**Hand-over after the visit, finishing-cell maker**

The customer is a small specialist maker of bench-top finishing cells, sold through dealers. They want a table-mounted collaborative robot arm with an automatic tool changer, plus parking places for the tools and a work fixture. It will grip round, flat and delicate parts, deburr edges and sand faces, unattended between batches.

- Volume: 500 stations a year.
- Six axes, six tools. Payload 7 kg at the tool flange, changer included, with its centre of mass up to 150 mm from the flange.
- Reach at least 680 mm from shoulder axis to last axis. Everything that stands on the table fits 1500 x 1100 mm.
- 150°/s at base, shoulder and elbow, 180°/s in the wrist. Repeatability ±0.1 mm.
- Sanding presses with up to 50 N.
- Arm no heavier than 26 kg, so two people can lift it on.
- Grinding dust and splashes: IP54 for the arm. People work beside it, so ISO 10218-1 and ISO/TS 15066 apply.
- The arm must hold its pose if power fails, and keep its tool if air fails.

Given interfaces:
- Table: four M8 on a 132 mm circle, two 8 mm dowels 130 mm apart.
- Tools: ISO 9409-1-50-4-M6, and an M8 eight-pole 24 V socket at the flange for tools fitted without the changer.
- Cabinet: 48 V, 15 A lasting, 25 A for 3 s, through a size 3A rectangular plug. Mean draw 350 W. Air at 0.5 to 0.7 MPa.

Dealers do the repairs. They have hand tools and a small van stock, so electronics and whole joints must be exchangeable on site.

Works cost aim: 14,000 euros for arm and changer, with at most 150,000 euros of tooling.

The maker has turning, milling, sheet-metal and welding shops and an assembly hall. Foundries, forges, moulders, stampers, platers, painters, gear makers and board assemblers supply the rest.

## Design

**What the 7 kg has to cover**

I allow 2.2 kg for the changer's arm half, 3.5 kg for the heaviest tool and 0.9 kg for a casting: 6.6 kg.

The worst pose is the arm stretched level with the tool turned outward. The load's centre then lies √(106.5² + 245²) = 267 mm from the first wrist axis and 922 mm from the shoulder.

- Shoulder: 7 x 9.81 x 0.922 = 63 N m, plus about 60 N m from the links, gives 123 N m.
- Elbow: about 57 N m.
- First wrist axis: 7 x 9.81 x 0.267 = 18 N m, about 21 N m with the wrist's own weight.

**Six docks on one table**

Six docks in one row at 260 mm pitch would put the end ones 650 mm off centre. At 504 mm from the base line that is 822 mm out, beyond this arm. I put three on each side.

The farthest dock is then 591 mm from the base axis. With the changer 70 mm above it, the wrist is 639 mm from the shoulder. Links of 360 and 295 mm give 655 mm.

**Main choices**

| Question | Chosen | Rejected, and why |
|---|---|---|
| Wrist | Shoulder, elbow and first wrist axis parallel, then two square turns | Forearm roll: a 123 mm joint in the 178 mm between elbow and wrist housings leaves 55 mm for seams and cable bends |
| Joint sizes | Two | One: large joints in the wrist add 8.7 kg, about 60 N m at the shoulder, 183 N m in all against 140 rated. Three: a third set of parts and spares |
| Gearing | Strain wave, 100:1 | Planetary: 3 arcmin of backlash is 0.67 mm at 770 mm |
| Air lines | Outside, in 32 mm conduit | Inside: four 6 mm tubes alone need a 14.5 mm bore, and the widest joint has 14 mm |
| Tool lock | Air piston, cam and six balls | A clamp held by air alone drops the tool when air fails |

**One joint, built six times**

Each joint is a T-shaped housing. From its mouth inward come output bearing, gear, motor, brake, two encoders and drive board. One neighbouring link joins at the mouth, the other at the branch.

| | Large, axes 1 to 3 | Small, axes 4 to 6 |
|---|---|---|
| Gear size | 25 | 20, short cup |
| Motor | 1.9 N m | 0.43 N m |
| Rated / peak output | 140 / 204 N m | 24 / 54 N m |
| Greatest static load | 123 N m | 21 N m |
| Brake through the gear | 2 x 100 = 200 N m | 0.4 x 100 = 40 N m |

The shoulder keeps 81 N m of its peak for acceleration. At 150°/s the large motor turns at 25 x 100 = 2500 rpm; at 180°/s the small one turns at 3000 rpm.

A tube pressed into the output flange runs back through the hollow motor shaft. It guards the harness and carries the output angle to the rear, where both encoder readers share one plate. One step of the 19-bit output encoder is 0.009 mm at 770 mm.

**Seams a dealer can open**

Links join by a spigot in an H7 socket, with ten radial screws and four spring pins under a rubber band. The pins are unevenly spaced, so a seam cannot go together turned, and they carry the torque. At 204 N m each takes 204 / (4 x 0.047) = 1085 N, which is 32 MPa over the 6.7 mm of pin in the socket wall. To part a seam, the pins are pushed inward.

On turning seams the band ends in a lip that presses a PTFE ring against the housing. That seal and the foam gaskets under the caps are there for IP54. Lip seals inside keep the gear's grease out of the motor.

**A lock that stays shut without air**

The 38 mm piston gives 1134 mm² x 0.5 MPa = 567 N. It drives a cam down between six 10 mm balls. A 45° nose pushes them under the tool's lock ring, a 2 mm cylindrical land cannot be driven back by them, and a 15° taper clamps. A spring helps the piston. Two pins 170° apart stop a tool from entering turned round.

The arm leaves a dock with a tool only when both the lock and the tool-present sensor agree.

**Pieces, materials and processes**

Gravity dies suit 500 to 1500 housings a year and cost less than pressure dies. Sand cores form the hollow T.

| Pieces | Material | Process | What it asks of the shape |
|---|---|---|---|
| Housings, elbow | A356 | Gravity die-cast, machined, painted | 4.2 mm walls, stock on machined faces |
| Caps | PC-ABS | Injection-moulded, painted | Even 2.2 mm wall |
| Foot, link tubes | 6061 | Turned from tube; foot also milled | Round sections |
| Output and tool flanges | 7075 | Turned, drilled | Threads in short walls |
| Motor cups, shields, encoder plates | 6061 | Turned, drilled; plates also milled | Bearing seats bored true |
| Motor shafts | 42CrMo4 | Turned, ground | Two flats for the brake |
| Changer body, tool plates | 7075 | Turned, milled, anodised | Ports drilled from the side |
| Piston, lock rings, ball retainer | 100Cr6 | Turned, hardened, ground | Grinding stock |
| Seam bands | NBR | Compression-moulded | 2% undersize, to stretch on |
| Racks, fixture | 6061 | Sawn or milled | Plain plates and bars |

Gears, motors, brakes, encoders, bearings, signal modules and the tools' working units are bought. The tools are a three-jaw gripper, two parallel grippers, a soft gripper, a deburring spindle and an orbital sander.

**Power inside, air outside**

350 W is 7.3 A at 48 V. Two 1.5 mm² cores and one four-core signal cable run from board to board through tubes and branches. They twist in the tubes, so no slip rings are needed.

The conduit has 740 mm between its outlet behind the base and the upper arm, meant to let the base turn to all six docks with bends of three diameters; this has to be tried on the first arm.

**Assembly and repair**

Motor and gear are built as a cartridge on the bench, then screwed into the housing. Output flange, encoders and board follow. Joints and links go together from the foot outward, with harness sections threaded and plugged on the way. The base's cap goes on once the shoulder joint is fitted, the other caps after the tool flange. The changer is a closed unit before it meets the arm.

For a new drive board the dealer removes three or four cap screws, the cap, the split harness grip, the pillars and the plugs. For a joint he unplugs the harness and opens the joint's seams.

**Check against the brief**

- Payload: met statically, 123 of 140 N m at the shoulder and 21 of 24 at the wrist, on estimated link masses. Only 0.4 kg is spare. The output bearings under tilting load are to be tested.
- Reach: met, 655 + 106.5 = 761.5 mm.
- Table: met, about 1341 x 990 mm.
- Speeds: met by each joint alone. Three large motors at full power need 1.5 kW and the supply gives 1.2 kW for 3 s and 720 W lasting, so the controller must plan moves within both.
- Repeatability: to be tested.
- Sanding: 50 N is less than the payload's 69 N and on the stage pushes up, against the tool's weight, so the joints can hold it. It bends the fixture plate 0.14 mm at mid-span. How evenly the arm keeps the force is to be tested.
- Arm mass: estimated 23 kg, to be weighed.
- Mean draw, IP54, contact limits at reduced speed: to be tested. Collisions are to be sensed from motor current and encoder difference. At full speed the contact limits are missed: 150°/s is 2.0 m/s at the last axis, and half the arm plus its load, 18.5 kg, reaches the 280 N that ISO/TS 15066 allows on a chest at about 0.5 m/s. Burr and sander stay hazardous to people and need a risk assessment. Before release the cell needs a safety laser scanner that slows the arm to contact speed when someone comes near, and stops arm and tool before a hand can reach a running burr or sander; its distances have to be worked out.
- Power failure: met statically by the brakes; the drop before they close is to be tested.
- Air failure: the land is there to keep the balls locked; to be tested under load.
- Interfaces: met at table, flange and plugs. The cabinet must also feed the changer 24 V at 3 A, and the soft gripper's line needs a regulator at 0.08 MPa and a relief valve at 0.1 MPa, as its fingers stand 0.12 MPa at most. The table needs more holes, for racks, fixture, conduit and sensor leads. The customer has yet to agree to all this.
- Site repair: met for boards and joints. The van carries two drive boards, the tool board and three joints, as axis 6 has its own housing.
- Cost: not costed. Two joint sizes and gravity dies serve it, but neither the 14,000 euros nor the 150,000 euros of tooling is shown to be kept; both need suppliers' quotes before release.

Still open: there are no hard stops, so the controller alone limits travel, sooner where the conduit runs out. A control fault could then tear air tubes or swing the arm at someone, and ISO 10218-1 is missed: before release each joint needs safety-rated limits of angle and, with someone near, of speed, apart from the motion control, that cut the drives and shut the brakes in time. The stopping angle has to be worked out and comes off the travel; whether the conduit then still lets the base turn to all six docks must be checked. The model still lacks both these safety-rated limits and the safety laser scanner. The outside conduit can snag, so its loops have to be checked against racks, tools and people in every move.

A trade-off I accept: the encoder plate has no pilot and must be centred by its bearing before it is tightened.

design.py (build123d, millimetres) builds the pieces and their assembly, and ends with product, the parts list, where each made piece names the folder of its shop programs. Its other words: bodies: what moves as one, the first standing still; joins: how the copies of a body hold; joints: a tree, each at 0 in the pose drawn; stops: copies that meet at the end of a range; couples: gears, screws, belts and cables; followers: pushed along until they touch; springs: their two ends; cables: drawn only; order: each copy with the way it comes from, and how far; show: about six seconds of the product at work; stands: false if it is held, hung or bolted down; mounted: what a wall, door or bench holds; yearly: how many are made in a year; spec: the ratings, loads, sizes and flows of such a product; drives: what moves each axis; tools: tool points with their payload; tolerances: datums, sizes and fits that matter, by piece. Part 1 of 5:

FILE: design.py
"""Six-axis collaborative arm, 7 kg, with a ball-lock tool changer, six tools on two racks, and the work fixture."""

import math
from functools import cache
from typing import NamedTuple

from build123d import *


# Links and pose
SHOULDER_HEIGHT, UPPER_ARM, FOREARM = 122, 360, 295
BASE_TURN, ARM_LEAN, FOREARM_DROOP = -10, 32, 27.5
TRAVEL, GEAR_RATIO = 175, 100

# Fits, on the radius
SPIGOT_PLAY, CUP_PLAY, BEARING_GRIP, RUBBER_GRIP, BOND_LINE, LEAD_IN = 0.015, 0.045, 0.005, 0.15, 0.025, 0.5
TUBE_GRIP, RING_GRIP = 0.02, 0.01  # press fits of cable tube and encoder rings
SEAM_PLAY = 0.01  # the least, in a bored H7 socket: the radial screws close it and clamp metal on metal
PITCH = {2: 0.4, 2.5: 0.45, 3: 0.5, 4: 0.7, 5: 0.8, 6: 1, 8: 1.25}
CLEARANCE = {2: 2.4, 2.5: 2.9, 3: 3.4, 4: 4.5, 5: 5.5, 6: 6.6, 8: 9}
HEAD = {2: (3.8, 1.5), 2.5: (4.5, 2), 3: (5.5, 2.5), 4: (7, 3), 5: (8.5, 4), 6: (10, 5), 8: (13, 6)}  # ISO 4762: head, key
SUNK_HEAD, HEAD_SINK = 2.24, 0.15  # ISO 10642: the head in diameters, and how far it lies under the face


class Seam(NamedTuple):
    """A spigot in a socket, held by radial screws and pins under a rubber band. z = 0 is the mouth of the joint that meets it."""

    skin: float  # radius outside
    lip: float  # radius under the band
    socket: float
    gap: float  # from the shoulder to the mouth
    enter: float  # the lip reaches so far into the mouth, as a labyrinth
    floor: float
    rim: float  # wall of the spigot
    screw: tuple
    pin: tuple

    @property
    def seat(self):
        return self.lip - self.screw[0] - 0.2


LARGE_SEAM = Seam(58, 54, 47, 8, 3, 10, 8, (4, 10), (5, 14))
ELBOW_SEAM = Seam(46, 42, 35, 8, 3, 10, 5.5, (4, 8), (5, 14))
SMALL_SEAM = Seam(39, 35, 29.5, 6.5, 2, 8, 6, (3, 8), (4, 10))
SEAM_SCREWS, BAND_STRETCH = 10, 0.021
SEAM_PINS, PIN_SINK, PIN_SPRING = (0, 72, 180, 288), 0.3, 0.02  # unevenly spaced, so that a seam fits one way only
GLIDE_RING, BAND_LIP, LIP_SQUEEZE, LIP_INSETS = 0.5, 1.5, 0.4, (0.8, 1.4)  # the seal of a turning seam; its tip lies so far inside the skin
CAST_WALL, CAP_WALL, BOARD_THICKNESS = 4.2, 2.2, 1.6
RIM_LIP, LIP_PLAY = 3.5, 0.25  # the housing's lip takes side knocks on the cap
GASKET_FOAM, GASKET = 2, 1.35  # free and squeezed
SHEET_RUBBER, FLAT_GASKET = 1, 0.8  # free and squeezed
RING_HEIGHT, READER_HEIGHT, READ_GAP, READER_SCREW_Y = 4, 2.5, 0.5, 10
TUBE_STEP, TUBE_TAPER, BRAKE_HUB = 3, (0.3, 1.1), 6
CUP_PILOT, GEAR_RELIEF = 1.8, (0.5, 1)  # the motor cup's recess behind the flexspline: beyond the mesh, and depth
SHIM, SHIM_WIDTH, SHIM_PLAY = 0.3, 1.5, 0.5  # behind the rear shaft bearing; its thickness is picked to leave 0.05 of end float at most
PLUG_RISE, MOTOR_PLUG_RISE, PORT_Y, PORT_INSET, BEND = 16.5, 20, 5.5, 3.2, 3.1  # leads over the boards; bends in diameters


class Core(NamedTuple):
    """A strand of the harness: its place beside the others, and that of its socket on a board."""

    d: float
    y: float
    socket_y: float
    colour: str


# 48 V and 0 V in 1.5 mm2; the CAN pair and the two stop lines in one cable of 4 x 0.14 mm2
PLUS, MINUS, SIGNALS = Core(2, 2.6, 2.5, "red"), Core(2, 0.3, -2.5, "black"), Core(2.6, -2.3, -11.6, "grey")
CORES = (PLUS, MINUS, SIGNALS)
BULLET = 3.8  # across the sleeve of a single 48 V contact


class Large:
    """Joints 1 to 3. z runs from the mouth to the cap, x toward the branch; round sizes are radii."""

    name, seam = "Large", LARGE_SEAM
    belly, belly_z, length, crown = 60.5, 80, 171, 57
    branch_z, branch, blend = 71, 75, 6
    rim_z, rim_slant = 120, 13
    facets = ((0, 32, 138), (90, 40, 130), (180, 40, 132), (270, 40, 130))  # direction, radius at the top, height at the skin
    cap_edge, cap_seat, throat = 4, 155.8, 54
    cap_screws = ((22, 42), (-22, 42), (-22, -42), (22, -42))
    # Strain wave gear, size 25, on its crossed roller bearing
    gear, gear_circle, gear_screw, gear_screws = 53.5, 48, (5, 55), 8
    race, gear_bore, mesh = 36, 14, 32
    output_z, bearing_z, teeth_z = 7, (9, 26), (38, 48)
    output_circle, output_screw, output_screws, output_turn = 27, (6, 20), 10, 0
    # Motor, shaft and brake
    cup, cup_z, shoulder_z, pillar_circle = 44, (48, 61, 98), (56, 66), 41
    stator, air_gap, stator_z, stack_z = 38, 23, (62.5, 95.5), (66, 92)
    shaft_bearing, shaft_bearing_z = (25, 37, 7), (57, 94)
    shaft_bore, seal_land, shaft_flange, shaft_flange_z = 9.5, 14, 21.5, (47, 51)
    wave_circle, wave_screw = 18, (3, 12)
    shield_z, brake, brake_z, brake_screw = 103, 32, 119, (3, 22)
    # Encoders and drive board
    tube, tube_bore, tube_bearing = 8.5, 7, (17, 26, 5)
    encoder, plate, plate_z, board_z, board_edge, board_half = 23, 52, (126, 131), 140, 34, 48.5
    small_screw, reader_screw, pillar_flats = (3, 10), (2, 10), 5
    cable_way, socket_x, brake_y = 50, 19, -18
    motor_lead, lead_turns, motor_socket, motor_pitch = 2, (26, 34, 42), (32, 20), 3.5  # three leads of 1.5 mm2


class Small:
    """Joints 4 and 5, laid out like the large ones."""

    name, seam = "Small", SMALL_SEAM
    belly, belly_z, length, crown = 41, 55, 123, 38
    branch_z, branch, blend = 56, 50.5, 3.5
    rim_z, rim_slant = 90, 17
    facets = ((0, 23, 105), (120, 27, 108), (240, 27, 108))
    cap_edge, cap_seat, throat = 5, 117.8, 35.2
    cap_screws = ((15.5, 27), (-31, 0), (15.5, -27))
    # Strain wave gear, size 20 with a short cup (CSD-20 pattern: 70 across, 12 x M3 on 64; 28 N m rated, 57 peak), on its crossed roller bearing
    gear, gear_circle, gear_screw, gear_screws = 35, 32, (3, 35), 12
    race, gear_bore, mesh = 25, 9, 25.4
    output_z, bearing_z, teeth_z = 5, (6, 17), (24, 30)
    output_circle, output_screw, output_screws, output_turn = 17, (4, 12), 6, 30  # turned so that the seam pins can be pushed in between the heads
    # Motor, shaft and brake
    cup, cup_z, shoulder_z, pillar_circle = 29.5, (30, 41, 63), (35, 42), 27.25
    stator, air_gap, stator_z, stack_z = 25, 15, (42.5, 60.5), (44.5, 58.5)
    shaft_bearing, shaft_bearing_z = (17, 26, 5), (38, 60)
    shaft_bore, seal_land, shaft_flange, shaft_flange_z = 6.5, 9.5, 14.5, (29, 32)
    wave_circle, wave_screw = 12.25, (2, 8)
    shield_z, brake, brake_z, brake_screw = 66, 21, 76, (2.5, 14)
    # Encoders and drive board
    tube, tube_bore, tube_bearing = 6, 5, (12, 21, 5)
    encoder, plate, plate_z, board_z, board_edge, board_half = 15.5, 34.5, (83, 86), 96, 22, 35
    small_screw, reader_screw, pillar_flats = (2.5, 8), (2, 8), 4
    cable_way, socket_x, brake_y = 33, 12.8, -15
    motor_lead, lead_turns, motor_socket, motor_pitch = 1.3, (16, 26, 36), (15.5, 16.9), 3.96  # three leads of 0.5 mm2


class Last(Small):
    """Joint 6: the small works in a square-ended housing, under a round cap."""

    branch_z, rim_z, rim_slant, length, crown, cap_seat, cap_edge = 53, 101, 0, 145, 38.5, 139.8, 1.5
    rim, disc, disc_depth = 39.5, 21, 1


# Foot
FOOT_R, FOOT_WAIST, FOOT_FLANGE, FOOT_BODY, FOOT_LUG, FOOT_FLAT = 74.5, 61, 14, 41, 44, 71
FOOT_CIRCLE, FOOT_SCALLOP, FOOT_DOWEL_X, FOOT_BORE = 66, 7.5, 65, 42  # 4 x M8 on 132, two 8 H7 dowels
FOOT_RECESS, FOOT_COVER_Z, FOOT_COVER, FOOT_COVER_CIRCLE = 53, 6, 1.5, 47.5
SOCKET_Z, SOCKET_LENGTH, PLUG_LENGTH = 24, 15, 68
SOCKET_FLANGE, SOCKET_FIXING, SOCKET_INSERT, SOCKET_BACK, SOCKET_OPENING = (28, 40), 30, 21, 14, (23, 20, 3)  # size 3A; opening: side, depth, corner
CONDUIT_PLATE, CONDUIT_PLATE_AT = (160, 110, 6), (40, 150)
OUTLET_X, OUTLET_R, OUTLET_BEND, OUTLET_MOUTH = 30, 20, 22, 40  # low enough for the shoulder to pass over it
OUTLET_FLANGE, OUTLET_SCREWS, OUTLET_TURN = (52, 68, 4.5), (36, 54), -60  # its mouth points away from the foot

# Elbow casting and link tubes
FOREARM_Z, ELBOW_BRANCH = -57, 66
ELBOW_DOME = ((58, -8), (56, -32), (50, -63), (35, -91), (0, -105))
UPPER_WAIST, UPPER_BORE, UPPER_FLARE = 44, 38, 60
FORE_WAIST, FORE_BORE, FORE_FLARES = 36, 29, (24, 28)

# Tool flange: ISO 9409-1-50-4-M6
RING_Z, FLANGE_Z, FLANGE_R, FLANGE_CIRCLE, FLANGE_PILOT = -33.5, -42, 31.5, 25, 15.75
FLANGE_ROOM, FLANGE_ROOM_Z, FLANGE_BORE = 26, -27, 11
TOOL_SOCKET_TURN, TOOL_SOCKET_Z = 70, -18
TOOL_BOARD_R, TOOL_BOARD_CIRCLE, TOOL_BOARD_SPACER, TOOL_PORT_X, TOOL_SIGNAL_Y = 24.5, 19.5, 5, 16, -8.6

# Conduit and its holders
CONDUIT, CONDUIT_ROOT, CONDUIT_BORE, RIB_PITCH = 32, 28.8, 28, 5
HOLDER_R, HOLDER_WIDTH, HOLDER_RISE = 27, 28, 45
HOLDER_REACH = HOLDER_WIDTH / 2 + 6
PROTECTOR_R, PROTECTOR_SCREW, PROTECTOR_SLIT = 28, 21, 0.6
PROTECTOR_SWING, PROTECTOR_BEND, PROTECTOR_TILT, PROTECTOR_REACH = -15, 50, 52, 21  # from the upper arm's holder to the ball below it: direction, radius, angle, straight length
STRAP, STRAP_WIDTH, CLAMP, CLAMP_WIDTH = 3, 26, 0.6, 8
UPPER_HOLDERS, FORE_HOLDERS = ((217, -55),), ((108, -74), (197, -84))  # along the link, round it
BRACKET_TURN, BRACKET, BRACKET_WIDTH, BRACKET_REACH, BRACKET_HEIGHT = 25, 3, 68, 88, 36
END_HOLDER_X, END_HOLDER_Z, END_HOLDER_SCREWS = 138, 21, (-15, 0, 15)

# Changer master. z = 0 is its mating face
ADAPTER_R, ADAPTER_HEIGHT = 40, 15
MASTER_R, MASTER_HEIGHT, MASTER_FLAT, MASTER_FLATS = 57, 40, 50, (0, 180, 240)
MASTER_CIRCLE, PIN_CIRCLE, PIN_R, PIN_DEPTH, PIN_GRIP = 34.5, 41, 4, 12, 0.016
PIN_TURNS = (0, 170)  # a tool that is turned round cannot enter
PORT_THREAD, PORT_PITCH, PORT_Z = 9.73, 0.907, 19  # PT1/8, drawn and tapped without its taper
FITTED_PORTS, PLUGGED_PORTS, LOCK_PORT, LOCK_PORT_Z = (52, 70, 88, 106), (138, 275, 293, 311), 122, (15, 33)
BUSHING_CIRCLE, BUSHING_R, BUSHING_DEPTH = 45.5, 5, 5  # the pockets
BUSHING_BORE, BUSHING_BODY, BUSHING_BEAD, BUSHING_NOSE = 2.5, 4.5, 0.35, (3.6, 1)  # nose: radius, height over the face
CYLINDER_R, CYLINDER_Z, ROD_R = 19, (13, 37), 13
STROKE, LOCK_STROKE = 8, 6.5  # without a tool, and where the cam stalls on the balls with one
PISTON_Z, SPRING_SEAT = (23.5, 31.5), 8
COVER_R, COVER_PILOT, COVER_CIRCLE, COVER_TURN, COVER_SCREW = 29.5, 15, 25, 15, (3, 10)
COLLAR_R, COLLAR_FLANGE, COLLAR_FLANGE_Z, COLLAR_CIRCLE = 20, 28, (4.2, 8.2), 24.2
BALLS, BALL_R, BALL_Z, BALL_CIRCLE, BALL_TRAVEL, BALL_PLAY = 6, 5, -9, 15, 2.5, 0.1
CAM_NOSE, CAM_LAND, CAM_TOP, CAM_TAPER, RETAINER, RETAINER_CIRCLE = 10, 11.7, 12.6, 15, 5.5, 16
SPRING_R, SPRING_WIRE, SPRING_FREE = 7.5, 1.6, 42
MASTER_SLOT_TURN, MASTER_SLOT_SIZE = 296, (24, 6)
SENSOR_POCKET, SENSOR_POCKET_Z, SENSOR_BLOCK = (27, 4, 3.5), 9, (24, 28, 5)  # pocket: width, depth, corner; block: width, height, thickness
PROBE_DEPTH = MASTER_FLAT - SENSOR_POCKET[1] - CYLINDER_R - 2  # the probes find the steel piston through 2 mm of wall
LOCK_TRIP, UNLOCK_TRIP = 5.5, 0.5  # strokes at which the piston's head reaches the lock probe, with the balls past the land, and leaves the other
TOOL_SENSOR, TOOL_SENSOR_GAP, TOOL_SENSOR_SCREW, PROBE_BORE = (4, 25), 0.2, (3, 4), 4.2
TOOL_SENSOR_AT, LEAD_NOTCH = (42, 17), (8, 6)  # toward the sensors' flat and along it; notch: width, depth
COLLAR_END = BALL_Z - BALL_R  # the loaded balls bear on the retainer
MODULE, CONNECTOR_Z, LAMP_X, LAMP_Z = (60, 48, 46), 19, (-83, -70, -57), 21
CONTACT_X, CONTACT_R, CONTACT_HEIGHT = -71, 15, 7

# Tool plates and what hangs under them. z = 0 is the tool plate's underside
TOOL_HEIGHT, TOOL_MODULE, INTERFACE, INTERFACE_TAIL = 38, (54, 48, 38), 8, (78, 30)
LOCK_RING_R, LOCK_RING_GRIP, LOCK_RING_FLANGE, LOCK_RING_Z = 26, 0.045, 28, (22, 30)
PIN_BUSH = (12, 10)  # DIN 179 A 8 x 10
NECK_R, NECK_BORE, NECK_CIRCLE, TOOL_CIRCLE = 25, 10, 18, 31
NECKS = {"Gripper": (44, 51, 9), "Sander": (80, 37.5, 17)}  # length, radius and thickness of the flange
SPINDLE_X, SPINDLE_BLOCK, SPINDLE_PLATE = -46, (70, 56, 32), (142, 64, 12)
THREE_JAW_INLETS, THREE_JAW_INLET_Z = (46, 74), -21
JAW_GUIDE, JAW_PLAY, THREE_JAW_GUIDE_Z, THREE_JAW_STROKE = (26, 16, 10), 0.04, -42, 10  # T-slot: head, neck, height of each
PARALLEL_BODY, PARALLEL_GUIDE_Z, PARALLEL_INLET_Z, PARALLEL_GAP, PARALLEL_STROKE = (84, 76, 46), -27, -16, 52, 8
FINGER_FRAME_Z, FINGER_FRAME, FINGER_CIRCLE, FINGER_BASE, FINGER_STUD = -85, 6, 80, 10, 16
UNION_X, UNION_Y, UNION_Z, UNION_ARM = 30, -10, -44, 17  # the cross and the tee that share the air among the fingers
BURR_Z, PAD_Z, TOOL_SHAFT, SPINDLE_INLET = -228, -47, (4, 20), (28, -20, -92)
GLAND_Z, GLAND_END, BOOT_LENGTH, TOOL_LEAD, TIE_Z = 56, 29, 17, 3, 33

# Racks. x runs outward from the line of the docks
RACK_PLACES, DOCK_PITCH = ((504, 17), (-521, -18)), 260
RACK_X, RACK_HEIGHT, RACK_WIDTH, RACK_LENGTH, RACK_BAR = 118, 270, 80, 620, 20
UPRIGHT, UPRIGHT_SLOT, SLOT_PITCH, POST, POST_SCREWS = 15, (104, 18), 36, 20, (-90, 90)
GUSSET, GUSSET_WALL, GUSSET_SCREWS = 60, 6, (15, 40)
NEST, NEST_R, NEST_WIDTH, NEST_TIP, NEST_GAP = 15, 70, 100, -48, 76
NEST_PIN_CIRCLE, NEST_PIN_TURN, NEST_PIN, NEST_PIN_HEAD, TOOL_LIFT = 62, 128, (6, 30), (10, 6), 12
NEST_SCREWS, TABLE_BOLTS, UPRIGHT_SCREWS = (50, 44), (38, 420), 50
DOCK_SENSOR_X, DOCK_SENSOR_GAP, DOCK_SENSOR_TAIL, POST_GROOVE = 68, 0.4, 30, (6.5, 1)

# Work fixture
FIXTURE_AT, FIXTURE_PLATE, FIXTURE_FOOT = (-4, -472), (580, 215, 10), (30, 58, 12)  # foot: toe, height, wall
STAGE_AT, STAGE, STAGE_POSTS, STAGE_POST = (-5, -11), (102, 182, 10), (88, 156), (12, 88)
STAGE_PIN_Y, STAGE_PIN = 45, (6, 16)  # they take the sander's drag
REST_X, REST_Y, REST_CIRCLE, REST_PIN, FIXTURE_SCREW_Y = 194, 8, 64, (11, 19), 85

UP = (Align.CENTER, Align.CENTER, Align.MIN)
DOWN = (Align.CENTER, Align.CENTER, Align.MAX)
FLIP = Rot(180, 0, 0)


# ---------------------------------------------------------------- Sketches and hole patterns


class Arc(NamedTuple):
    """In an outline: the next corner is reached on an arc through this point."""

    x: float
    y: float


def broken(corners):
    """An outline in which each corner (x, y, c) has a chamfer of c."""
    points = []
    for k, corner in enumerate(corners):
        if len(corner) == 2:
            points.append(corner)
            continue
        here = Vector(*corner[:2])
        for other in (corners[k - 1], corners[(k + 1) % len(corners)]):
            cut = here + (Vector(*other[:2]) - here).normalized() * corner[2]
            points.append((cut.X, cut.Y))
    return points


def outline(corners, plane=Plane.XZ):
    """A closed sketch of lines and arcs; on Plane.XZ it is the half section (radius, z) of a round piece."""
    points = broken(corners)
    with BuildSketch(plane) as sketch:
        with BuildLine():
            for a, b, c in zip(points, points[1:] + points[:1], points[2:] + points[:2]):
                if isinstance(b, Arc):
                    ThreePointArc(a, tuple(b), c)
                elif not isinstance(a, Arc):
                    Line(a, b)
        make_face()
    return sketch.sketch


def ring(inner, outer, z0, z1):
    return [(inner, z0), (outer, z0), (outer, z1), (inner, z1)]


def circle_of(count, radius, z, start=0, turn=Rot()):
    return [Rot(0, 0, start + 360 * k / count) * Pos(radius, 0, z) * turn for k in range(count)]


def grid(dx, dy, z, x0=0, y0=0):
    return [Pos(x0 + x * dx / 2, y0 + y * dy / 2, z) for y in (-1, 1) for x in (-1, 1)]


def radial(angle, radius, z):
    """A place on a round skin, with its z pointing outward."""
    return Rot(0, 0, angle) * Pos(radius, 0, z) * Rot(0, 90, 0)


class Holes(NamedTuple):
    """Like holes, each drilled along -z of its place."""

    places: list
    d: float
    depth: float
    kind: str = "drilled"  # or tapped, reamed, flat
    blind: bool = False
    counterbore: tuple = ()
    pitch: float = 0
    countersink: float = 0

    @property
    def lead(self):
        return self.pitch or PITCH[self.d]

    @property
    def pilot(self):
        """The drill's diameter, and how deep its full diameter goes."""
        if self.kind == "tapped":
            return round((self.d - self.lead) * 20) / 20, self.depth + 2 * self.lead * self.blind
        return (self.d - 0.2, self.depth + self.blind) if self.kind == "reamed" else (self.d, self.depth)

    @property
    def seats(self):
        """Where the screws' heads bear."""
        return [place * Pos(0, 0, -self.counterbore[1] if self.counterbore else -HEAD_SINK if self.countersink else 0) for place in self.places]


def drill(*patterns):
    """Cuts hole patterns in the part that is being built."""
    for holes in patterns:
        d, depth = holes.pilot
        with Locations(*[place * Pos(0, 0, 0.01) for place in holes.places]):
            Cylinder(holes.d / 2, holes.depth + (0.01 if holes.blind else 0.3), align=DOWN, mode=Mode.SUBTRACT)
            if holes.counterbore:
                Cylinder(holes.counterbore[0] / 2, holes.counterbore[1] + 0.01, align=DOWN, mode=Mode.SUBTRACT)
            if holes.countersink:
                Cone(0, holes.countersink / 2 + 0.01, holes.countersink / 2 + 0.01, align=DOWN, mode=Mode.SUBTRACT)
            if holes.blind and holes.kind != "flat":
                point = outline([(0, 0), (d / 2, 0), (d / 2, -depth), (0, -depth - d / 2 * math.tan(math.radians(20)))])
                add(Solid.revolve(point.face(), 360, Axis.Z), mode=Mode.SUBTRACT)


def screw_heads(places, d):
    """Adds the sunk heads of a bought unit's own screws to the part that is being built."""
    head, key = HEAD[d]
    for place in places:
        with BuildSketch(Plane(place)) as sketch:
            Circle(head / 2)
            RegularPolygon(key / 2, 6, major_radius=False, mode=Mode.SUBTRACT)
        extrude(sketch.sketch, d / 2)


def seam_places(seam, radius, frame):
    return [frame * radial(360 * (k + 0.5) / SEAM_SCREWS, radius, -seam.gap / 2) for k in range(SEAM_SCREWS)]


def pin_holes(seam, outer, wall, frame):
    return Holes([frame * radial(angle, outer, -seam.gap / 2) for angle in SEAM_PINS], seam.pin[0], wall)


def socket_pins(seam, frame=Pos()):
    return pin_holes(seam, seam.lip, seam.lip - seam.socket, frame)


def socket_holes(seam, frame=Pos()):
    return Holes(seam_places(seam, seam.seat, frame), CLEARANCE[seam.screw[0]], seam.seat - seam.socket)


def notch_and_drill(seam, frame=Pos()):
    """In the lip of the part that is being built: a notch for the head of each screw, and the holes."""
    cutter = 2 * seam.screw[0]
    with BuildSketch(Plane(frame * Pos(0, 0, -seam.gap))) as notches, PolarLocations(seam.seat + cutter, SEAM_SCREWS, 180 / SEAM_SCREWS):
        RectangleRounded(2 * cutter, 2 * cutter, cutter / 2)
    extrude(notches.sketch, seam.gap + seam.enter, mode=Mode.SUBTRACT)
    drill(socket_holes(seam, frame), socket_pins(seam, frame))


def spigot_holes(seam, frame=Pos()):
    return [Holes(seam_places(seam, seam.socket, frame), seam.screw[0], seam.rim, "tapped"), pin_holes(seam, seam.socket, seam.rim, frame)]


def socket_section(seam):
    """From the shoulder over the lip to the socket's floor."""
    return [(seam.lip, -seam.gap), (seam.lip, seam.enter, LEAD_IN), (seam.socket, seam.enter, LEAD_IN), (seam.socket, -seam.floor)]


def branch_of(j):
    return radial(0, j.branch, j.branch_z)


def rim_of(j, lift=0):
    return Pos(0, 0, j.rim_z) * Rot(0, -j.rim_slant, 0) * Pos(0, 0, lift)


ELBOW_OUT = radial(0, ELBOW_BRANCH, FOREARM_Z)
UPPER_SPAN, FORE_SPAN = UPPER_ARM - 2 * Large.branch, FOREARM - ELBOW_BRANCH - Small.branch
UPPER_END, FORE_END = Pos(0, 0, UPPER_SPAN) * FLIP, Pos(0, 0, FORE_SPAN) * Rot(0, 180, 0)
FOOT_HEIGHT = SHOULDER_HEIGHT - Large.branch_z


# ---------------------------------------------------------------- Housings, caps and links


def barrel_r(j, z):
    """The radius of the bellied skin that housing and cap share."""
    end, end_z = (j.seam.skin, 0) if z < j.belly_z else (j.rim, j.rim_z) if j is Last else (j.crown, j.length)
    return j.belly - (j.belly - end) * ((z - j.belly_z) / (end_z - j.belly_z)) ** 2


def barrel_section(j, z0, z1, wall=0):
    low, middle, high = ((barrel_r(j, z) - wall, z) for z in (z0, (z0 + z1) / 2, z1))
    return [(0, z0), low, Arc(*middle), high, (0, z1)]


def saddle(part):
    """The edges along which a branch meets its barrel."""
    return [edge for edge in part.edges(Select.NEW) if edge.geom_type == GeomType.BSPLINE]


@cache
def housing_skin(j, stock=0):
    """The outside of a housing, with stock on its three end faces."""
    with BuildPart() as skin:
        revolve(outline(barrel_section(j, -stock, j.rim_z + 25), Plane.XZ.rotated((0, 0, 180))), Axis.Z)
        with Locations(radial(0, 0, j.branch_z)):
            Cylinder(j.seam.skin, j.branch + j.seam.enter + stock, align=UP)
        fillet(saddle(skin), j.blend)
        split(bisect_by=Plane(rim_of(j, RIM_LIP + stock)), keep=Keep.BOTTOM)
    return skin.part


@cache
def housing_room(j, stock=0, past=1):
    """The inside of a housing: gear bore, shoulder, motor room and branch."""
    seam, (front, back) = j.seam, j.shoulder_z
    neck, wide = seam.socket - 4, seam.skin - CAST_WALL - 1
    mouth, pilot = seam.lip + 0.5 - stock, j.cup - stock
    with BuildPart() as room:
        branch = [(0, -j.branch), (wide, -j.branch), (wide, neck - wide - seam.floor - 4), (neck, -seam.floor - 4), (neck, seam.enter + past), (0, seam.enter + past)]
        revolve(branch_of(j) * outline(branch), Axis((0, 0, j.branch_z), (1, 0, 0)))
        Cylinder(seam.lip + CAST_WALL, back, rotation=(0, 0, 180), align=UP, mode=Mode.SUBTRACT)
        throat = [(j.throat, j.rim_z - 15), (j.throat, j.rim_z + 25), (0, j.rim_z + 25)]
        revolve(outline(barrel_section(j, back, j.rim_z - 22, CAST_WALL)[:-1] + throat, Plane.XZ.rotated((0, 0, 180))), Axis.Z)
        revolve(outline([(0, -past), (mouth, -past), (mouth, front - stock), (pilot, front - stock), (pilot, back), (0, back)]), Axis.Z)
    return room.part


def socket_cut(seam):
    """What the cutter takes from the end of a cast branch."""
    far = seam.enter + 5
    return [(seam.skin + 1, far), (seam.skin + 1, -seam.gap), *socket_section(seam), (0, -seam.floor), (0, far)]


def gear_places(j, z):
    return circle_of(j.gear_screws, j.gear_circle, z, 180 / j.gear_screws, FLIP)


def housing_holes(j):
    front, back = j.shoulder_z
    return [Holes(gear_places(j, front), j.gear_screw[0], back - front, "tapped")]


def rim_oval(j, inset, low=0, high=0):
    """On the slanted rim: the oval that stays so far inside the skin between two heights."""
    slant = math.radians(j.rim_slant)
    near, side, far = (barrel_r(j, j.rim_z + high + way * j.belly * math.tan(slant)) - inset for way in (1, 0, -1))
    ahead, behind = (near + low * math.sin(slant)) / math.cos(slant), (far - high * math.sin(slant)) / math.cos(slant)
    with BuildSketch() as oval, Locations(((ahead - behind) / 2, 0)):
        if slant:
            Ellipse((ahead + behind) / 2, side)
        else:
            Circle(side)
    return oval.sketch


def rim_lip(j):
    return rim_oval(j, CAP_WALL + LIP_PLAY, GASKET, RIM_LIP)


def make_housing(j):
    with BuildPart() as housing:
        add(housing_skin(j))
        add(housing_room(j), mode=Mode.SUBTRACT)
        revolve(branch_of(j) * outline(socket_cut(j.seam)), Axis((0, 0, j.branch_z), (1, 0, 0)), mode=Mode.SUBTRACT)
        with BuildSketch(Plane(rim_of(j))):
            Circle(j.belly + 10)
            add(rim_lip(j), mode=Mode.SUBTRACT)
        extrude(amount=RIM_LIP + 1, mode=Mode.SUBTRACT)
        notch_and_drill(j.seam, branch_of(j))
        drill(*housing_holes(j))
    return housing.part


@cache
def cap_body(j, wall=0):
    """The outside of a cap or, with a wall, the room in it. Both run on below the rim."""
    low = j.rim_z - 16
    with BuildPart() as body:
        if j is Last:
            revolve(outline([(0, low), (j.rim + 0.3 - wall, low), (j.crown - wall, j.length - wall), (0, j.length - wall)]), Axis.Z)
        else:
            revolve(outline(barrel_section(j, low, j.length - wall, wall)), Axis.Z)
            for angle, top, foot in j.facets:
                slope = math.degrees(math.atan2(j.length - foot, j.seam.skin - top))
                split(bisect_by=Plane(Rot(0, 0, angle) * Pos(top, 0, j.length) * Rot(0, slope, 0) * Pos(0, 0, -wall)), keep=Keep.BOTTOM)
        fillet([edge for edge in body.edges() if edge.bounding_box().min.Z > low + 0.5], max(j.cap_edge - wall, 1))
    return body.part


def cap_places(j, z):
    return [Pos(x, y, z) for x, y in j.cap_screws]


def cap_recess(j):
    return HEAD[j.small_screw[0]][0] / 2 + 0.4


@cache
def cap_outside(j):
    with BuildPart() as outside:
        add(cap_body(j))
        with Locations(*cap_places(j, j.cap_seat)):
            Cone(cap_recess(j), cap_recess(j) + 0.4, 20, align=UP, mode=Mode.SUBTRACT)
        if j is Last:
            with Locations((0, 0, j.length)):
                Cone(j.disc, j.disc + 0.1, j.disc_depth, align=DOWN, mode=Mode.SUBTRACT)
    return outside.part


@cache
def cap_room(j):
    """The hollow of a cap, with its screw bosses and holes."""
    with BuildPart() as room:
        add(cap_body(j, CAP_WALL))
        with Locations(*cap_places(j, j.cap_seat - CAP_WALL)):
            Cone(cap_recess(j) + 1.5, cap_recess(j) + 2, 22, align=UP, mode=Mode.SUBTRACT)
            Cylinder(CLEARANCE[j.small_screw[0]] / 2, CAP_WALL, align=UP)
    return room.part


def make_cap(j):
    with BuildPart() as cap:
        add(cap_outside(j))
        add(cap_room(j), mode=Mode.SUBTRACT)
        split(bisect_by=Plane(rim_of(j, GASKET)), keep=Keep.TOP)
    return cap.part


def make_gasket(j):
    with BuildPart() as gasket:
        with BuildSketch():
            add(rim_oval(j, 0.1))
            add(rim_lip(j), mode=Mode.SUBTRACT)
        extrude(amount=GASKET_FOAM)
    return gasket.part


def make_cap_disc():
    with BuildPart() as disc:
        Cylinder(Last.disc - 0.2, Last.disc_depth, align=UP)
    return disc.part


def make_round(section, *patterns):
    """A turned piece with its holes."""
    with BuildPart() as piece:
        revolve(outline(section), Axis.Z)
        drill(*patterns)
    return piece.part


def band_section(seam, turning):
    """As moulded: stretched onto its seat it lies flush with the skin. On a turning seam it ends in a lip, which presses the glide ring against the housing."""
    tip, root, shrink = LIP_SQUEEZE - GLIDE_RING, -GLIDE_RING - BAND_LIP, seam.lip * BAND_STRETCH
    section = ring(seam.lip, seam.skin, -seam.gap, root if turning else seam.enter)
    if turning:
        section[3:3] = [*[(seam.skin - inset, tip) for inset in LIP_INSETS], (seam.skin - BAND_LIP, root)]
    return [(round(radius - shrink, 2), z) for radius, z in section]


def make_band(seam, turning):
    return make_round(band_section(seam, turning))


def make_glide_ring(seam):
    return make_round(ring(seam.lip + 0.2, seam.skin, 0, GLIDE_RING))


def flare(waist, skin, start, end):
    """The middle of an arc that leaves the waist smoothly at start and reaches the skin at end."""
    radius = ((end - start) ** 2 + (skin - waist) ** 2) / (2 * (skin - waist))
    return Arc(waist + radius - math.sqrt(radius**2 - (end - start) ** 2 / 4), (start + end) / 2)


def upper_tube_section():
    seam = LARGE_SEAM
    tip, land, spigot, mouth = 0.5 - seam.floor, seam.enter + 1, seam.socket - SEAM_PLAY, seam.socket - seam.rim
    half = [(UPPER_BORE, 12), (mouth, 10), (mouth, tip, LEAD_IN), (spigot, tip, LEAD_IN), (spigot, seam.enter), (seam.skin, seam.enter),
            (seam.skin, land), flare(UPPER_WAIST, seam.skin, land + UPPER_FLARE, land), (UPPER_WAIST, land + UPPER_FLARE)]
    return half + [Arc(p.x, UPPER_SPAN - p.y) if isinstance(p, Arc) else (p[0], UPPER_SPAN - p[1], *p[2:]) for p in reversed(half)]


UPPER_TUBE_HOLES = spigot_holes(LARGE_SEAM) + spigot_holes(LARGE_SEAM, UPPER_END)


def make_upper_arm_tube():
    return make_round(upper_tube_section(), *UPPER_TUBE_HOLES)


def forearm_tube_section():
    seam, wrist, end = ELBOW_SEAM, SMALL_SEAM, FORE_SPAN - SMALL_SEAM.enter
    tip, land, spigot, mouth = 0.5 - seam.floor, seam.enter + 1, seam.socket - SEAM_PLAY, seam.socket - seam.rim
    far_tip, far_spigot, far_mouth = FORE_SPAN + wrist.floor - 0.5, wrist.socket - SEAM_PLAY, wrist.socket - wrist.rim
    first, second = land + FORE_FLARES[0], end - 1 - FORE_FLARES[1]
    return [(FORE_BORE, 11), (mouth, 10), (mouth, tip, LEAD_IN), (spigot, tip, LEAD_IN), (spigot, seam.enter), (seam.skin, seam.enter),
            (seam.skin, land), flare(FORE_WAIST, seam.skin, first, land), (FORE_WAIST, first),
            (FORE_WAIST, second), flare(FORE_WAIST, wrist.skin, second, end - 1), (wrist.skin, end - 1), (wrist.skin, end),
            (far_spigot, end), (far_spigot, far_tip, LEAD_IN), (far_mouth, far_tip, LEAD_IN), (far_mouth, end - 8), (FORE_BORE, end - 18)]


FORE_TUBE_HOLES = spigot_holes(ELBOW_SEAM) + spigot_holes(SMALL_SEAM, FORE_END)


def make_forearm_tube():
    return make_round(forearm_tube_section(), *FORE_TUBE_HOLES)


def dome(wall, neck):
    """The half section of the elbow's dome, ending in the given corners."""
    points = [(max(r - wall * min(1, r / 50), 0), z + wall * max(0, 1 - (r / 52) ** 2)) for r, z in ELBOW_DOME[bool(wall):]]
    with BuildSketch(Plane.XZ.rotated((0, 0, 180))) as sketch:
        with BuildLine():
            Spline(*points, tangents=((-0.13 if wall else -0.04, -1), (-1, 0)))
            Polyline(points[0], *neck, points[-1])
        make_face()
    return sketch.sketch


@cache
def elbow_skin(stock=0):
    top = LARGE_SEAM.enter + stock
    with BuildPart() as skin:
        revolve(dome(0, [(LARGE_SEAM.skin, top), (0, top)]), Axis.Z)
        with Locations(radial(0, 0, FOREARM_Z)):
            Cylinder(ELBOW_SEAM.skin, ELBOW_BRANCH + ELBOW_SEAM.enter + stock, align=UP)
    return skin.part


@cache
def elbow_room(past=1):
    large, small = LARGE_SEAM, ELBOW_SEAM
    neck, wide = small.socket - 4, small.skin - CAST_WALL - 1.5
    with BuildPart() as room:
        revolve(dome(CAST_WALL, [(large.socket - 4, -large.floor - 4), (large.socket - 4, large.enter + past), (0, large.enter + past)]), Axis.Z)
        branch = [(0, -ELBOW_BRANCH), (wide, -ELBOW_BRANCH), (wide, neck - wide - small.floor - 4), (neck, -small.floor - 4), (neck, small.enter + past), (0, small.enter + past)]
        revolve(ELBOW_OUT * outline(branch), Axis((0, 0, FOREARM_Z), (1, 0, 0)))
    return room.part


def make_elbow_casting():
    with BuildPart() as elbow:
        add(elbow_skin())
        add(elbow_room(), mode=Mode.SUBTRACT)
        revolve(outline(socket_cut(LARGE_SEAM)), Axis.Z, mode=Mode.SUBTRACT)
        revolve(ELBOW_OUT * outline(socket_cut(ELBOW_SEAM)), Axis((0, 0, FOREARM_Z), (1, 0, 0)), mode=Mode.SUBTRACT)
        notch_and_drill(LARGE_SEAM)
        notch_and_drill(ELBOW_SEAM, ELBOW_OUT)
    return elbow.part


def foot_section():
    seam = LARGE_SEAM
    socket = [(p[0], FOOT_HEIGHT + p[1], *p[2:]) for p in [(seam.skin, -seam.gap), *socket_section(seam), (FOOT_BORE, -seam.floor)]]
    return [(FOOT_RECESS, 0, LEAD_IN), (FOOT_R, 0, LEAD_IN), (FOOT_R, FOOT_BODY, 1), (FOOT_WAIST - 1, FOOT_BODY), *socket,
            (FOOT_BORE, FOOT_COVER_Z), (FOOT_RECESS, FOOT_COVER_Z)]


def foot_waist():
    """What stands above the foot's flange: a drum with two lugs, scalloped for the bolts."""
    with BuildSketch() as waist:
        Circle(FOOT_WAIST)
        Rectangle(2 * FOOT_R + 2, FOOT_LUG)
        fillet([corner for corner in waist.vertices() if abs(corner.X) < FOOT_WAIST], 7)
        with PolarLocations(FOOT_CIRCLE, 4, 45):
            Circle(FOOT_SCALLOP, mode=Mode.SUBTRACT)
    return waist.sketch


SOCKET_FACE = radial(0, FOOT_FLAT, SOCKET_Z)
SOCKET_SCREWS = [Pos(0, y, 0) for y in (-SOCKET_FIXING / 2, SOCKET_FIXING / 2)]
FOOT_BOLTS = Holes(circle_of(4, FOOT_CIRCLE, FOOT_FLANGE, 45), CLEARANCE[8], FOOT_FLANGE)
FOOT_UNDERSIDE = [Holes(circle_of(4, FOOT_COVER_CIRCLE, FOOT_COVER_Z, 45, FLIP), 3, 8, "tapped", True), Holes(circle_of(2, FOOT_DOWEL_X, 0, 0, FLIP), 8, 8, "reamed", True)]
FOOT_SIDE = [Holes([SOCKET_FACE], 16, FOOT_FLAT - FOOT_BORE + 1), Holes([SOCKET_FACE * place for place in SOCKET_SCREWS], 3, 7, "tapped", True)]


def make_foot():
    side, depth, corner = SOCKET_OPENING
    with BuildPart() as foot:
        revolve(outline(foot_section()), Axis.Z)
        with BuildSketch(Plane.XY.offset(FOOT_FLANGE)):
            Circle(FOOT_R + 10)
            add(foot_waist(), mode=Mode.SUBTRACT)
        extrude(amount=FOOT_BODY, mode=Mode.SUBTRACT)
        split(bisect_by=Plane(SOCKET_FACE), keep=Keep.BOTTOM)
        with BuildSketch(Plane(SOCKET_FACE)):
            RectangleRounded(side, side, corner)
        extrude(amount=-depth, mode=Mode.SUBTRACT)
        notch_and_drill(LARGE_SEAM, Pos(0, 0, FOOT_HEIGHT))
        drill(FOOT_BOLTS, *FOOT_UNDERSIDE, *FOOT_SIDE)
    return foot.part


def make_foot_cover():
    with BuildPart() as cover:
        Cylinder(FOOT_RECESS - 0.5, FOOT_COVER, align=UP)
        with PolarLocations(FOOT_COVER_CIRCLE, 4, 45):
            Hole(CLEARANCE[3] / 2)
    return cover.part


def make_foot_gasket():
    return make_round(ring(FOOT_BORE + 0.5, FOOT_RECESS - 0.5, 0, SHEET_RUBBER), Holes(circle_of(4, FOOT_COVER_CIRCLE, SHEET_RUBBER, 45), CLEARANCE[3], SHEET_RUBBER))


def tool_flange_section():
    seam = SMALL_SEAM
    return [(FLANGE_PILOT, FLANGE_Z, LEAD_IN), (FLANGE_R, FLANGE_Z, LEAD_IN), (FLANGE_R, RING_Z), (seam.skin, RING_Z, 1.5), (seam.skin, -seam.gap),
            *socket_section(seam), (FLANGE_ROOM, -seam.floor), (FLANGE_ROOM, FLANGE_ROOM_Z), (FLANGE_BORE, FLANGE_ROOM_Z),
            (FLANGE_BORE, FLANGE_Z + 6), (FLANGE_PILOT, FLANGE_Z + 6)]


FLANGE_FACE = [Holes(circle_of(4, FLANGE_CIRCLE, FLANGE_Z, 45, FLIP), 6, 11, "tapped", True), Holes(circle_of(1, FLANGE_CIRCLE, FLANGE_Z, 0, FLIP), 6, 7, "reamed", True)]
TOOL_SOCKET_HOLE = Holes([radial(TOOL_SOCKET_TURN, SMALL_SEAM.skin, TOOL_SOCKET_Z)], 8, 13.5, "tapped", pitch=1)
TOOL_BOARD_AT = Rot(0, 0, TOOL_SOCKET_TURN) * Pos(0, 0, FLANGE_ROOM_Z + TOOL_BOARD_SPACER)
TOOL_BOARD_SCREWS = circle_of(3, TOOL_BOARD_CIRCLE, 0, 60)
TOOL_BOARD_TAPS = Holes([TOOL_BOARD_AT * place * Pos(0, 0, -TOOL_BOARD_SPACER) for place in TOOL_BOARD_SCREWS], 2.5, 6.5, "tapped", True)


def make_tool_flange():
    with BuildPart() as flange:
        revolve(outline(tool_flange_section()), Axis.Z)
        notch_and_drill(SMALL_SEAM)
        drill(*FLANGE_FACE, TOOL_SOCKET_HOLE, TOOL_BOARD_TAPS)
    return flange.part


def make_tool_board():
    with BuildPart() as board:
        Cylinder(TOOL_BOARD_R, BOARD_THICKNESS, align=UP)
        with Locations(*TOOL_BOARD_SCREWS):
            Hole(TOOL_BOARD_TAPS.d / 2 + 0.1)
    return board.part


def make_board_spacer():
    return make_round(ring(TOOL_BOARD_TAPS.d / 2 + 0.1, 2.5, -TOOL_BOARD_SPACER, 0))


# ---------------------------------------------------------------- Inside the joints: made pieces


def output_flange_section(j):
    """The cable tube is pressed in down to a step."""
    seam, bore, end = j.seam, j.tube - TUBE_GRIP, TUBE_STEP + 2 * j.tube + 1
    spigot, hub, pilot = seam.socket - SEAM_PLAY, j.gear_circle - HEAD[j.gear_screw[0]][0] / 2 - 1.25, j.gear_bore - SPIGOT_PLAY
    return [(j.tube_bore, 0), (seam.socket - seam.rim, 0), (seam.socket - seam.rim, -seam.floor, LEAD_IN), (spigot, -seam.floor, LEAD_IN), (spigot, seam.enter),
            (hub, seam.enter), (hub, j.output_z, LEAD_IN), (pilot, j.output_z), (pilot, end, LEAD_IN), (bore, end, LEAD_IN), (bore, TUBE_STEP), (j.tube_bore, TUBE_STEP)]


def output_holes(j):
    return Holes(circle_of(j.output_screws, j.output_circle, 0, j.output_turn, FLIP), CLEARANCE[j.output_screw[0]], j.output_z)


def make_output_flange(j):
    return make_round(output_flange_section(j), output_holes(j), *spigot_holes(j.seam))


def tube_end(j):
    return j.plate_z[1] + READER_HEIGHT + RING_HEIGHT


def cable_tube_section(j):
    """Tapers of 15 degrees lead it into the output flange and through the lip of its seal."""
    (step, length), end = TUBE_TAPER, tube_end(j)
    return [(j.tube_bore, TUBE_STEP), (j.tube - step, TUBE_STEP), (j.tube, TUBE_STEP + length), (j.tube, end - length), (j.tube - step, end), (j.tube_bore, end)]


def make_cable_tube(j):
    return make_round(cable_tube_section(j))


def motor_cup_section(j):
    """The stator stops with its iron on a shoulder; its windings stay 1.5 clear of floor and end shield. The pilot is a ring, clear of the flexspline's rim."""
    (front, floor, end), seat, bearing_z = j.cup_z, j.shaft_bearing[1] / 2 - BEARING_GRIP, j.shaft_bearing_z[0]
    pilot, room, outer, boss_z = j.race + 2 - SPIGOT_PLAY, j.shaft_flange + 2, j.cup - CUP_PLAY, bearing_z - 5
    nose, recess, depth = front - CUP_PILOT, j.mesh + GEAR_RELIEF[0], GEAR_RELIEF[1]
    return [(room, nose + depth), (recess, nose + depth), (recess, nose), (pilot, nose, 0.3), (pilot, front),
            (j.gear, front, 0.3), (j.gear, j.shoulder_z[0], 0.3), (outer, j.shoulder_z[0]),
            (outer, end, 0.3), (j.stator + BOND_LINE, end, 0.3), (j.stator + BOND_LINE, j.stack_z[0]), (j.stator - 1, j.stack_z[0]), (j.stator - 1, floor),
            (seat, floor, 0.3), (seat, bearing_z), (seat - 1.5, bearing_z), (seat - 1.5, bearing_z - 1), (seat, bearing_z - 1), (seat, boss_z, 0.3), (room, boss_z)]


def pillar_places(j, z):
    return circle_of(4, j.pillar_circle, z, 45)


def motor_cup_holes(j):
    return [Holes(gear_places(j, j.cup_z[0]), CLEARANCE[j.gear_screw[0]], j.shoulder_z[0] - j.cup_z[0]),
            Holes(pillar_places(j, j.cup_z[2]), j.small_screw[0], 7, "tapped", True)]


def make_motor_cup(j):
    return make_round(motor_cup_section(j), *motor_cup_holes(j))


def shaft_end(j):
    return j.brake_z + RING_HEIGHT


def shaft_tail(j):
    """The radius behind the rear bearing, and half the width across the brake's two flats."""
    return j.shaft_bearing[0] / 2 - 0.25, j.shaft_bearing[0] / 2 - 1


def motor_shaft_section(j):
    (front, back), journal, tail = j.shaft_flange_z, j.shaft_bearing[0] / 2 + BEARING_GRIP, shaft_tail(j)[0]
    return [(j.shaft_bore, front - 2), (journal - SPIGOT_PLAY, front - 2, 0.3), (journal - SPIGOT_PLAY, front), (j.shaft_flange, front, 0.3), (j.shaft_flange, back, 0.3),
            (j.seal_land, back), (j.seal_land, j.shaft_bearing_z[0], 0.3), (journal, j.shaft_bearing_z[0]), (journal, j.shield_z - 0.8), (tail, j.shield_z - 0.2),
            (tail, shaft_end(j), 0.3), (j.shaft_bore, shaft_end(j))]


def motor_shaft_holes(j):
    front, back = j.shaft_flange_z
    return Holes(circle_of(3, j.wave_circle, front, 0, FLIP), j.wave_screw[0], back - front, "tapped")


def make_motor_shaft(j):
    with BuildPart() as shaft:
        revolve(outline(motor_shaft_section(j)), Axis.Z)
        with Locations(*circle_of(2, shaft_tail(j)[1], j.brake_z - BRAKE_HUB, 90)):
            Box(2, 20, 20, align=(Align.MIN, Align.CENTER, Align.MIN), mode=Mode.SUBTRACT)
        drill(motor_shaft_holes(j))
    return shaft.part


def shim_z(j):
    return j.shaft_bearing_z[1] + j.shaft_bearing[2]


def end_shield_section(j):
    seat, front, stop = j.shaft_bearing[1] / 2 - BEARING_GRIP, j.cup_z[2], shim_z(j) + SHIM
    nose, pilot = j.shaft_bearing_z[1], j.stator
    return [(seat, nose, 0.3), (seat + 1.7, nose), (seat + 1.7, front - 0.9), (pilot, front - 0.9, 0.3), (pilot, front), (j.cup - 0.1, front),
            (j.cup - 0.1, j.shield_z), (seat - 1.5, j.shield_z), (seat - 1.5, stop), (seat, stop)]


def lead_places(j, z):
    return [Rot(0, 0, angle) * Pos(j.brake + j.motor_lead / 2 + 1.3, 0, z) for angle in j.lead_turns]


def brake_places(j, z):
    return circle_of(3, j.brake - 3, z, 60)


def end_shield_holes(j):
    thickness = j.shield_z - j.cup_z[2]
    return [Holes(pillar_places(j, j.shield_z), j.small_screw[0] + 0.2, thickness), Holes(brake_places(j, j.shield_z), j.brake_screw[0], thickness + 1, "tapped"),
            Holes(lead_places(j, j.shield_z), j.motor_lead + 1.5, thickness + 1)]


def make_end_shield(j):
    return make_round(end_shield_section(j), *end_shield_holes(j))

def encoder_plate_section(j):
    (front, back), seat, top = j.plate_z, j.tube_bearing[1] / 2 - BEARING_GRIP, j.plate_z[1] + READER_HEIGHT
    stop = top - j.tube_bearing[2]
    hub = [(seat - 1.5, front)] if stop - front > 1 else [(seat - 1.5, front - 1), (seat + 1.5, front - 1), (seat + 1.5, front)]
    return [*hub, (j.plate, front), (j.plate, back), (seat + 1.5, back), (seat + 1.5, top),
            (seat, top, 0.3), (seat, stop), (seat - 1.5, stop)]


def reader_places(j, z):
    return [Pos(j.board_edge - 3.5, y, z) for y in (-READER_SCREW_Y, READER_SCREW_Y)]


def encoder_plate_holes(j):
    (front, back), d = j.plate_z, j.small_screw[0]
    return [Holes(pillar_places(j, back), CLEARANCE[d], back - front), Holes(cap_places(j, back), d, back - front, "tapped"), Holes(reader_places(j, back), CLEARANCE[2], back - front)]


def make_encoder_plate(j):
    """It has no pilot: its bearing centres it, and so the readers, on the cable tube before its screws are tightened."""
    with BuildPart() as plate:
        revolve(outline(encoder_plate_section(j)), Axis.Z)
        split(bisect_by=Plane.YZ.offset(j.board_edge), keep=Keep.BOTTOM)  # the leads pass here
        drill(*encoder_plate_holes(j))
    return plate.part


def make_drive_board(j):
    with BuildPart() as board:
        Cylinder(j.plate - 0.2, BOARD_THICKNESS, align=UP)
        split(bisect_by=Plane.YZ.offset(j.board_edge), keep=Keep.BOTTOM)
        Box(2 * j.board_half, 2 * j.board_half, 10, mode=Mode.INTERSECT)
        Hole(j.tube_bore)  # the harness passes here
        with Locations(*j.cap_screws):
            Hole(j.small_screw[0] / 2 + 0.1)
    return board.part


# ---------------------------------------------------------------- Inside the joints: bought units


def gear_holes(j, z0, z1):
    return Holes(gear_places(j, z0), CLEARANCE[j.gear_screw[0]], z1 - z0)


def race_track(j, play):
    """The crossed rollers, drawn as one ridge between the rings."""
    middle, r = sum(j.bearing_z) / 2, j.race + play
    return [(r, middle - 3), (r + 3, middle), (r, middle + 3)]


def make_roller_outer_ring(j):
    front, back = j.bearing_z
    return make_round([(j.gear, front, 0.3), (j.race, front), *race_track(j, 0), (j.race, back), (j.gear, back)], gear_holes(j, front, back))


def inner_ring_holes(j):
    return Holes(circle_of(j.output_screws, j.output_circle, j.output_z, j.output_turn, FLIP), j.output_screw[0], j.bearing_z[1] - j.output_z, "tapped")


def make_roller_inner_ring(j):
    outer, back = j.race - 0.03, j.bearing_z[1]
    return make_round([(j.gear_bore, j.output_z, LEAD_IN), (outer, j.output_z), *race_track(j, -0.03), (outer, back), (j.gear_bore, back)], inner_ring_holes(j))


def make_circular_spline(j):
    front, (teeth, back), room = j.bearing_z[1], j.teeth_z, j.race + 2
    section = [(room, front), (j.gear, front), (j.gear, back), (room, back, LEAD_IN), (room, back - 2), (j.mesh, back - 2), (j.mesh, teeth), (room, teeth)]
    return make_round(section, gear_holes(j, front, back))


def make_flexspline(j):
    front, back, outer, inner = j.bearing_z[1], j.teeth_z[1] - 2, j.mesh - 0.1, j.mesh - 0.8
    return make_round([(j.gear_bore, front), (outer, front), (outer, back), (inner, back), (inner, front + 0.8),
                       (j.gear_bore + 5, front + 0.8), (j.gear_bore + 5, front + 3), (j.gear_bore, front + 3)])


def wave_holes(j):
    front = j.shaft_flange_z[1] - j.wave_screw[1]
    return Holes(circle_of(3, j.wave_circle, front, 0, FLIP), CLEARANCE[j.wave_screw[0]], j.shaft_flange_z[0] - front)


def make_wave_generator(j):
    holes, back, bore, outer = wave_holes(j), j.shaft_flange_z[0], j.shaft_bearing[0] / 2, j.mesh - 0.9
    front, rim = back - holes.depth, j.teeth_z[1] - 2.3
    return make_round([(bore, front), (outer, front, 0.3), (outer, rim), (j.shaft_flange, rim), (j.shaft_flange, back), (bore, back, LEAD_IN)], holes)


def make_stator(j):
    (front, back), (start, end), bore = j.stator_z, j.stack_z, j.air_gap + 0.4
    with BuildPart() as stator:
        revolve(outline([(bore, start), (bore + 1, start), (bore + 1, front), (j.stator - 2, front, LEAD_IN), (j.stator - 2, start), (j.stator, start),
                         (j.stator, end), (j.stator - 1, end), (j.stator - 1, back), (bore + 1, back), (bore + 1, end), (bore, end)]), Axis.Z)
        with Locations(*circle_of(12, bore, start)):
            Box(1.6, 1.5, end - start, align=UP, mode=Mode.SUBTRACT)  # slot openings
    return stator.part


def make_rotor(j):
    (start, end), bore = j.stack_z, j.shaft_bearing[0] / 2 + BOND_LINE
    front, back, yoke = j.shaft_bearing_z[0] + j.shaft_bearing[2], j.shaft_bearing_z[1], j.air_gap - 2
    with BuildPart() as rotor:
        revolve(outline([(bore, front), (j.seal_land, front), (j.seal_land, start), (j.air_gap, start), (j.air_gap, end),
                         (j.seal_land, end), (j.seal_land, back), (bore, back)]), Axis.Z)
        with Locations(*circle_of(10, yoke, start, 18)):
            Box(3, 1, end - start, align=(Align.MIN, Align.CENTER, Align.MIN), mode=Mode.SUBTRACT)  # between the magnets
    return rotor.part


def make_brake(j):
    bore, back = j.shaft_bearing[0] / 2 + 2.5, j.brake_z
    section = [(bore, j.shield_z), (j.brake, j.shield_z), (j.brake, back), (bore, back), (bore, back - 1.5), (j.brake - 5.5, back - 1.5), (j.brake - 5.5, back - 4), (bore, back - 4)]
    return make_round(section, Holes(brake_places(j, back), CLEARANCE[j.brake_screw[0]], back - j.shield_z))


def make_brake_disc(j):
    (tail, flats), hub, back = shaft_tail(j), j.shaft_bearing[0] / 2 + 2, j.brake_z
    with BuildPart() as disc:
        revolve(outline([(0, back - BRAKE_HUB), (hub, back - BRAKE_HUB), (hub, back - 3.9), (j.brake - 6, back - 3.9), (j.brake - 6, back - 1.6), (hub, back - 1.6), (hub, back), (0, back)]), Axis.Z)
        with BuildSketch(Plane.XY.offset(back)):
            Circle(tail + SPIGOT_PLAY)
            Rectangle(2 * hub, 2 * (flats + 2 * SPIGOT_PLAY), mode=Mode.INTERSECT)
        extrude(amount=-BRAKE_HUB, mode=Mode.SUBTRACT)
    return disc.part


def puller_holes(shaft):
    return Holes(circle_of(2, shaft + 3.5, RING_HEIGHT), 2, 3, "flat", True)


def make_encoder_ring(j, shaft):
    """Pressed on until its nose stops, which sets the read gap; a puller in its two threads draws it off."""
    bore, nose = shaft - RING_GRIP, shaft + 1.2
    return make_round([(bore, 0), (nose, 0), (nose, READ_GAP), (j.encoder, READ_GAP), (j.encoder, RING_HEIGHT), (bore, RING_HEIGHT)], puller_holes(shaft))


def make_reader(j, hole):
    inner = j.tube_bearing[1] / 2 + 2.2
    with BuildPart() as reader:
        with Locations((inner, 0, 0)):
            Box(j.board_edge - inner, 2 * READER_SCREW_Y + 5, READER_HEIGHT, align=(Align.MIN, Align.CENTER, Align.MIN))
        with Locations(*reader_places(j, 0)):
            Hole(hole / 2)
    return reader.part


def make_lip_seal(shaft, seat, width):
    return make_round([(shaft, 0), (shaft + 0.6, 0), (shaft + 1.2, width - 1), (seat - 0.8, width - 1), (seat - 0.8, 0), (seat, 0), (seat, width), (shaft + 0.6, width), (shaft, 0.8)])


def shim_radii(j):
    """It bears on the outer ring only, and clears the corner of the seat."""
    outer = j.shaft_bearing[1] / 2 - SHIM_PLAY
    return outer - SHIM_WIDTH, outer


def make_shim(j):
    return make_round(ring(*shim_radii(j), 0, SHIM))


def make_lead_bush(j):
    bore, outer = j.motor_lead / 2 + 0.1, j.motor_lead / 2 + 0.85
    return make_round([(bore, j.cup_z[2] - j.shield_z), (outer, j.cup_z[2] - j.shield_z), (outer, 0), (outer + 0.4, 0), (outer + 0.4, 0.6), (bore, 0.6)])


def make_grommet(j):
    seat = j.tube_bore + RUBBER_GRIP
    return make_round([(j.tube_bore - 1, -TUBE_STEP), (seat, -TUBE_STEP), (seat, 0), (j.tube, 0), (j.tube, 1), (j.tube_bore - 1, 1, LEAD_IN)])


def make_harness_grip(j):
    """Holds the harness in the board, so that it twists in the tube and not at its plug."""
    seat, rim, top = j.tube_bore + RUBBER_GRIP, j.tube_bore + 0.9, BOARD_THICKNESS
    return make_round([(0, -0.8), (rim, -0.8), (rim, 0), (seat, 0), (seat, top), (rim, top), (rim, top + 2, 1), (0, top + 2)],
                      *[Holes([Pos(0, core.y, top + 2)], core.d, top + 3) for core in CORES])


def make_thermal_pad():
    """Leads the heat of a large joint's bridge into the encoder plate."""
    with BuildPart() as pad:
        Box(30, 11, 10, align=UP)
    return pad.part


# ---------------------------------------------------------------- Standard parts


@cache
def make_bearing_ring(size, outer):
    bore, outside, width = size
    inner = (bore + 0.32 * (outside - bore)) / 2
    if outer:
        return make_round([(inner + 0.03, 0), (outside / 2, 0, 0.3), (outside / 2, width, 0.3), (inner + 0.03, width)])
    return make_round([(bore / 2, 0, 0.3), (inner, 0), (inner, width), (bore / 2, width, 0.3)])


def socket_screw(section, key, depth):
    """A screw whose half section ends in the middle of its hexagon socket."""
    with BuildPart() as screw:
        revolve(outline(section), Axis.Z)
        with BuildSketch(Plane.XY.offset(section[-1][1])):
            RegularPolygon(key / 2, 6, major_radius=False)
        extrude(amount=-depth, mode=Mode.SUBTRACT)
    return screw.part


@cache
def make_screw(d, length):
    head, key = HEAD[d]
    return socket_screw([(0, -length), (d / 2, -length, 0.12 * d), (d / 2, 0), (head / 2, 0), (head / 2, d, 0.1 * d), (0, d)], key, 0.55 * d)


def make_countersunk_screw(d, length):
    head = SUNK_HEAD * d
    return socket_screw([(0, -length), (d / 2, -length, 0.1 * d), (d / 2, (d - head) / 2), (head / 2, 0), (0, 0)], 2 * d / 3, 0.44 * d)


def make_set_screw(d, length):
    return socket_screw([(0, -length), (d / 2, -length, 0.12 * d), (d / 2, 0), (0, 0)], d / 2, 0.52 * d)


def pillar_sizes(j):
    """Height, stud and tapped depth of the three kinds of hexagon pillar."""
    return {"motor pillar": (j.plate_z[0] - j.shield_z, j.shield_z - j.cup_z[2] + 6, 7),
            "board pillar": (j.board_z - j.plate_z[1], j.plate_z[1] - j.plate_z[0], 6),
            "cap pillar": (j.cap_seat - CAP_WALL - j.board_z - BOARD_THICKNESS, 6, j.small_screw[1] - 1)}


def make_pillar(j, kind):
    (height, stud, depth), r = pillar_sizes(j)[kind], j.small_screw[0] / 2
    with BuildPart() as pillar:
        with BuildSketch():
            RegularPolygon(j.pillar_flats / 2, 6, major_radius=False, rotation=30)
        extrude(amount=height)
        Cylinder(r, stud, align=DOWN)
        with Locations((0, 0, height)):
            Hole(r, depth)
    return pillar.part


def make_o_ring(bore, cord):
    with BuildPart() as o_ring:
        Torus((bore + cord) / 2, cord / 2)
    return o_ring.part


def make_dowel(d, length):
    return make_round([(0, 0), (d / 2, 0, 0.6), (d / 2, length, 0.6), (0, length)])
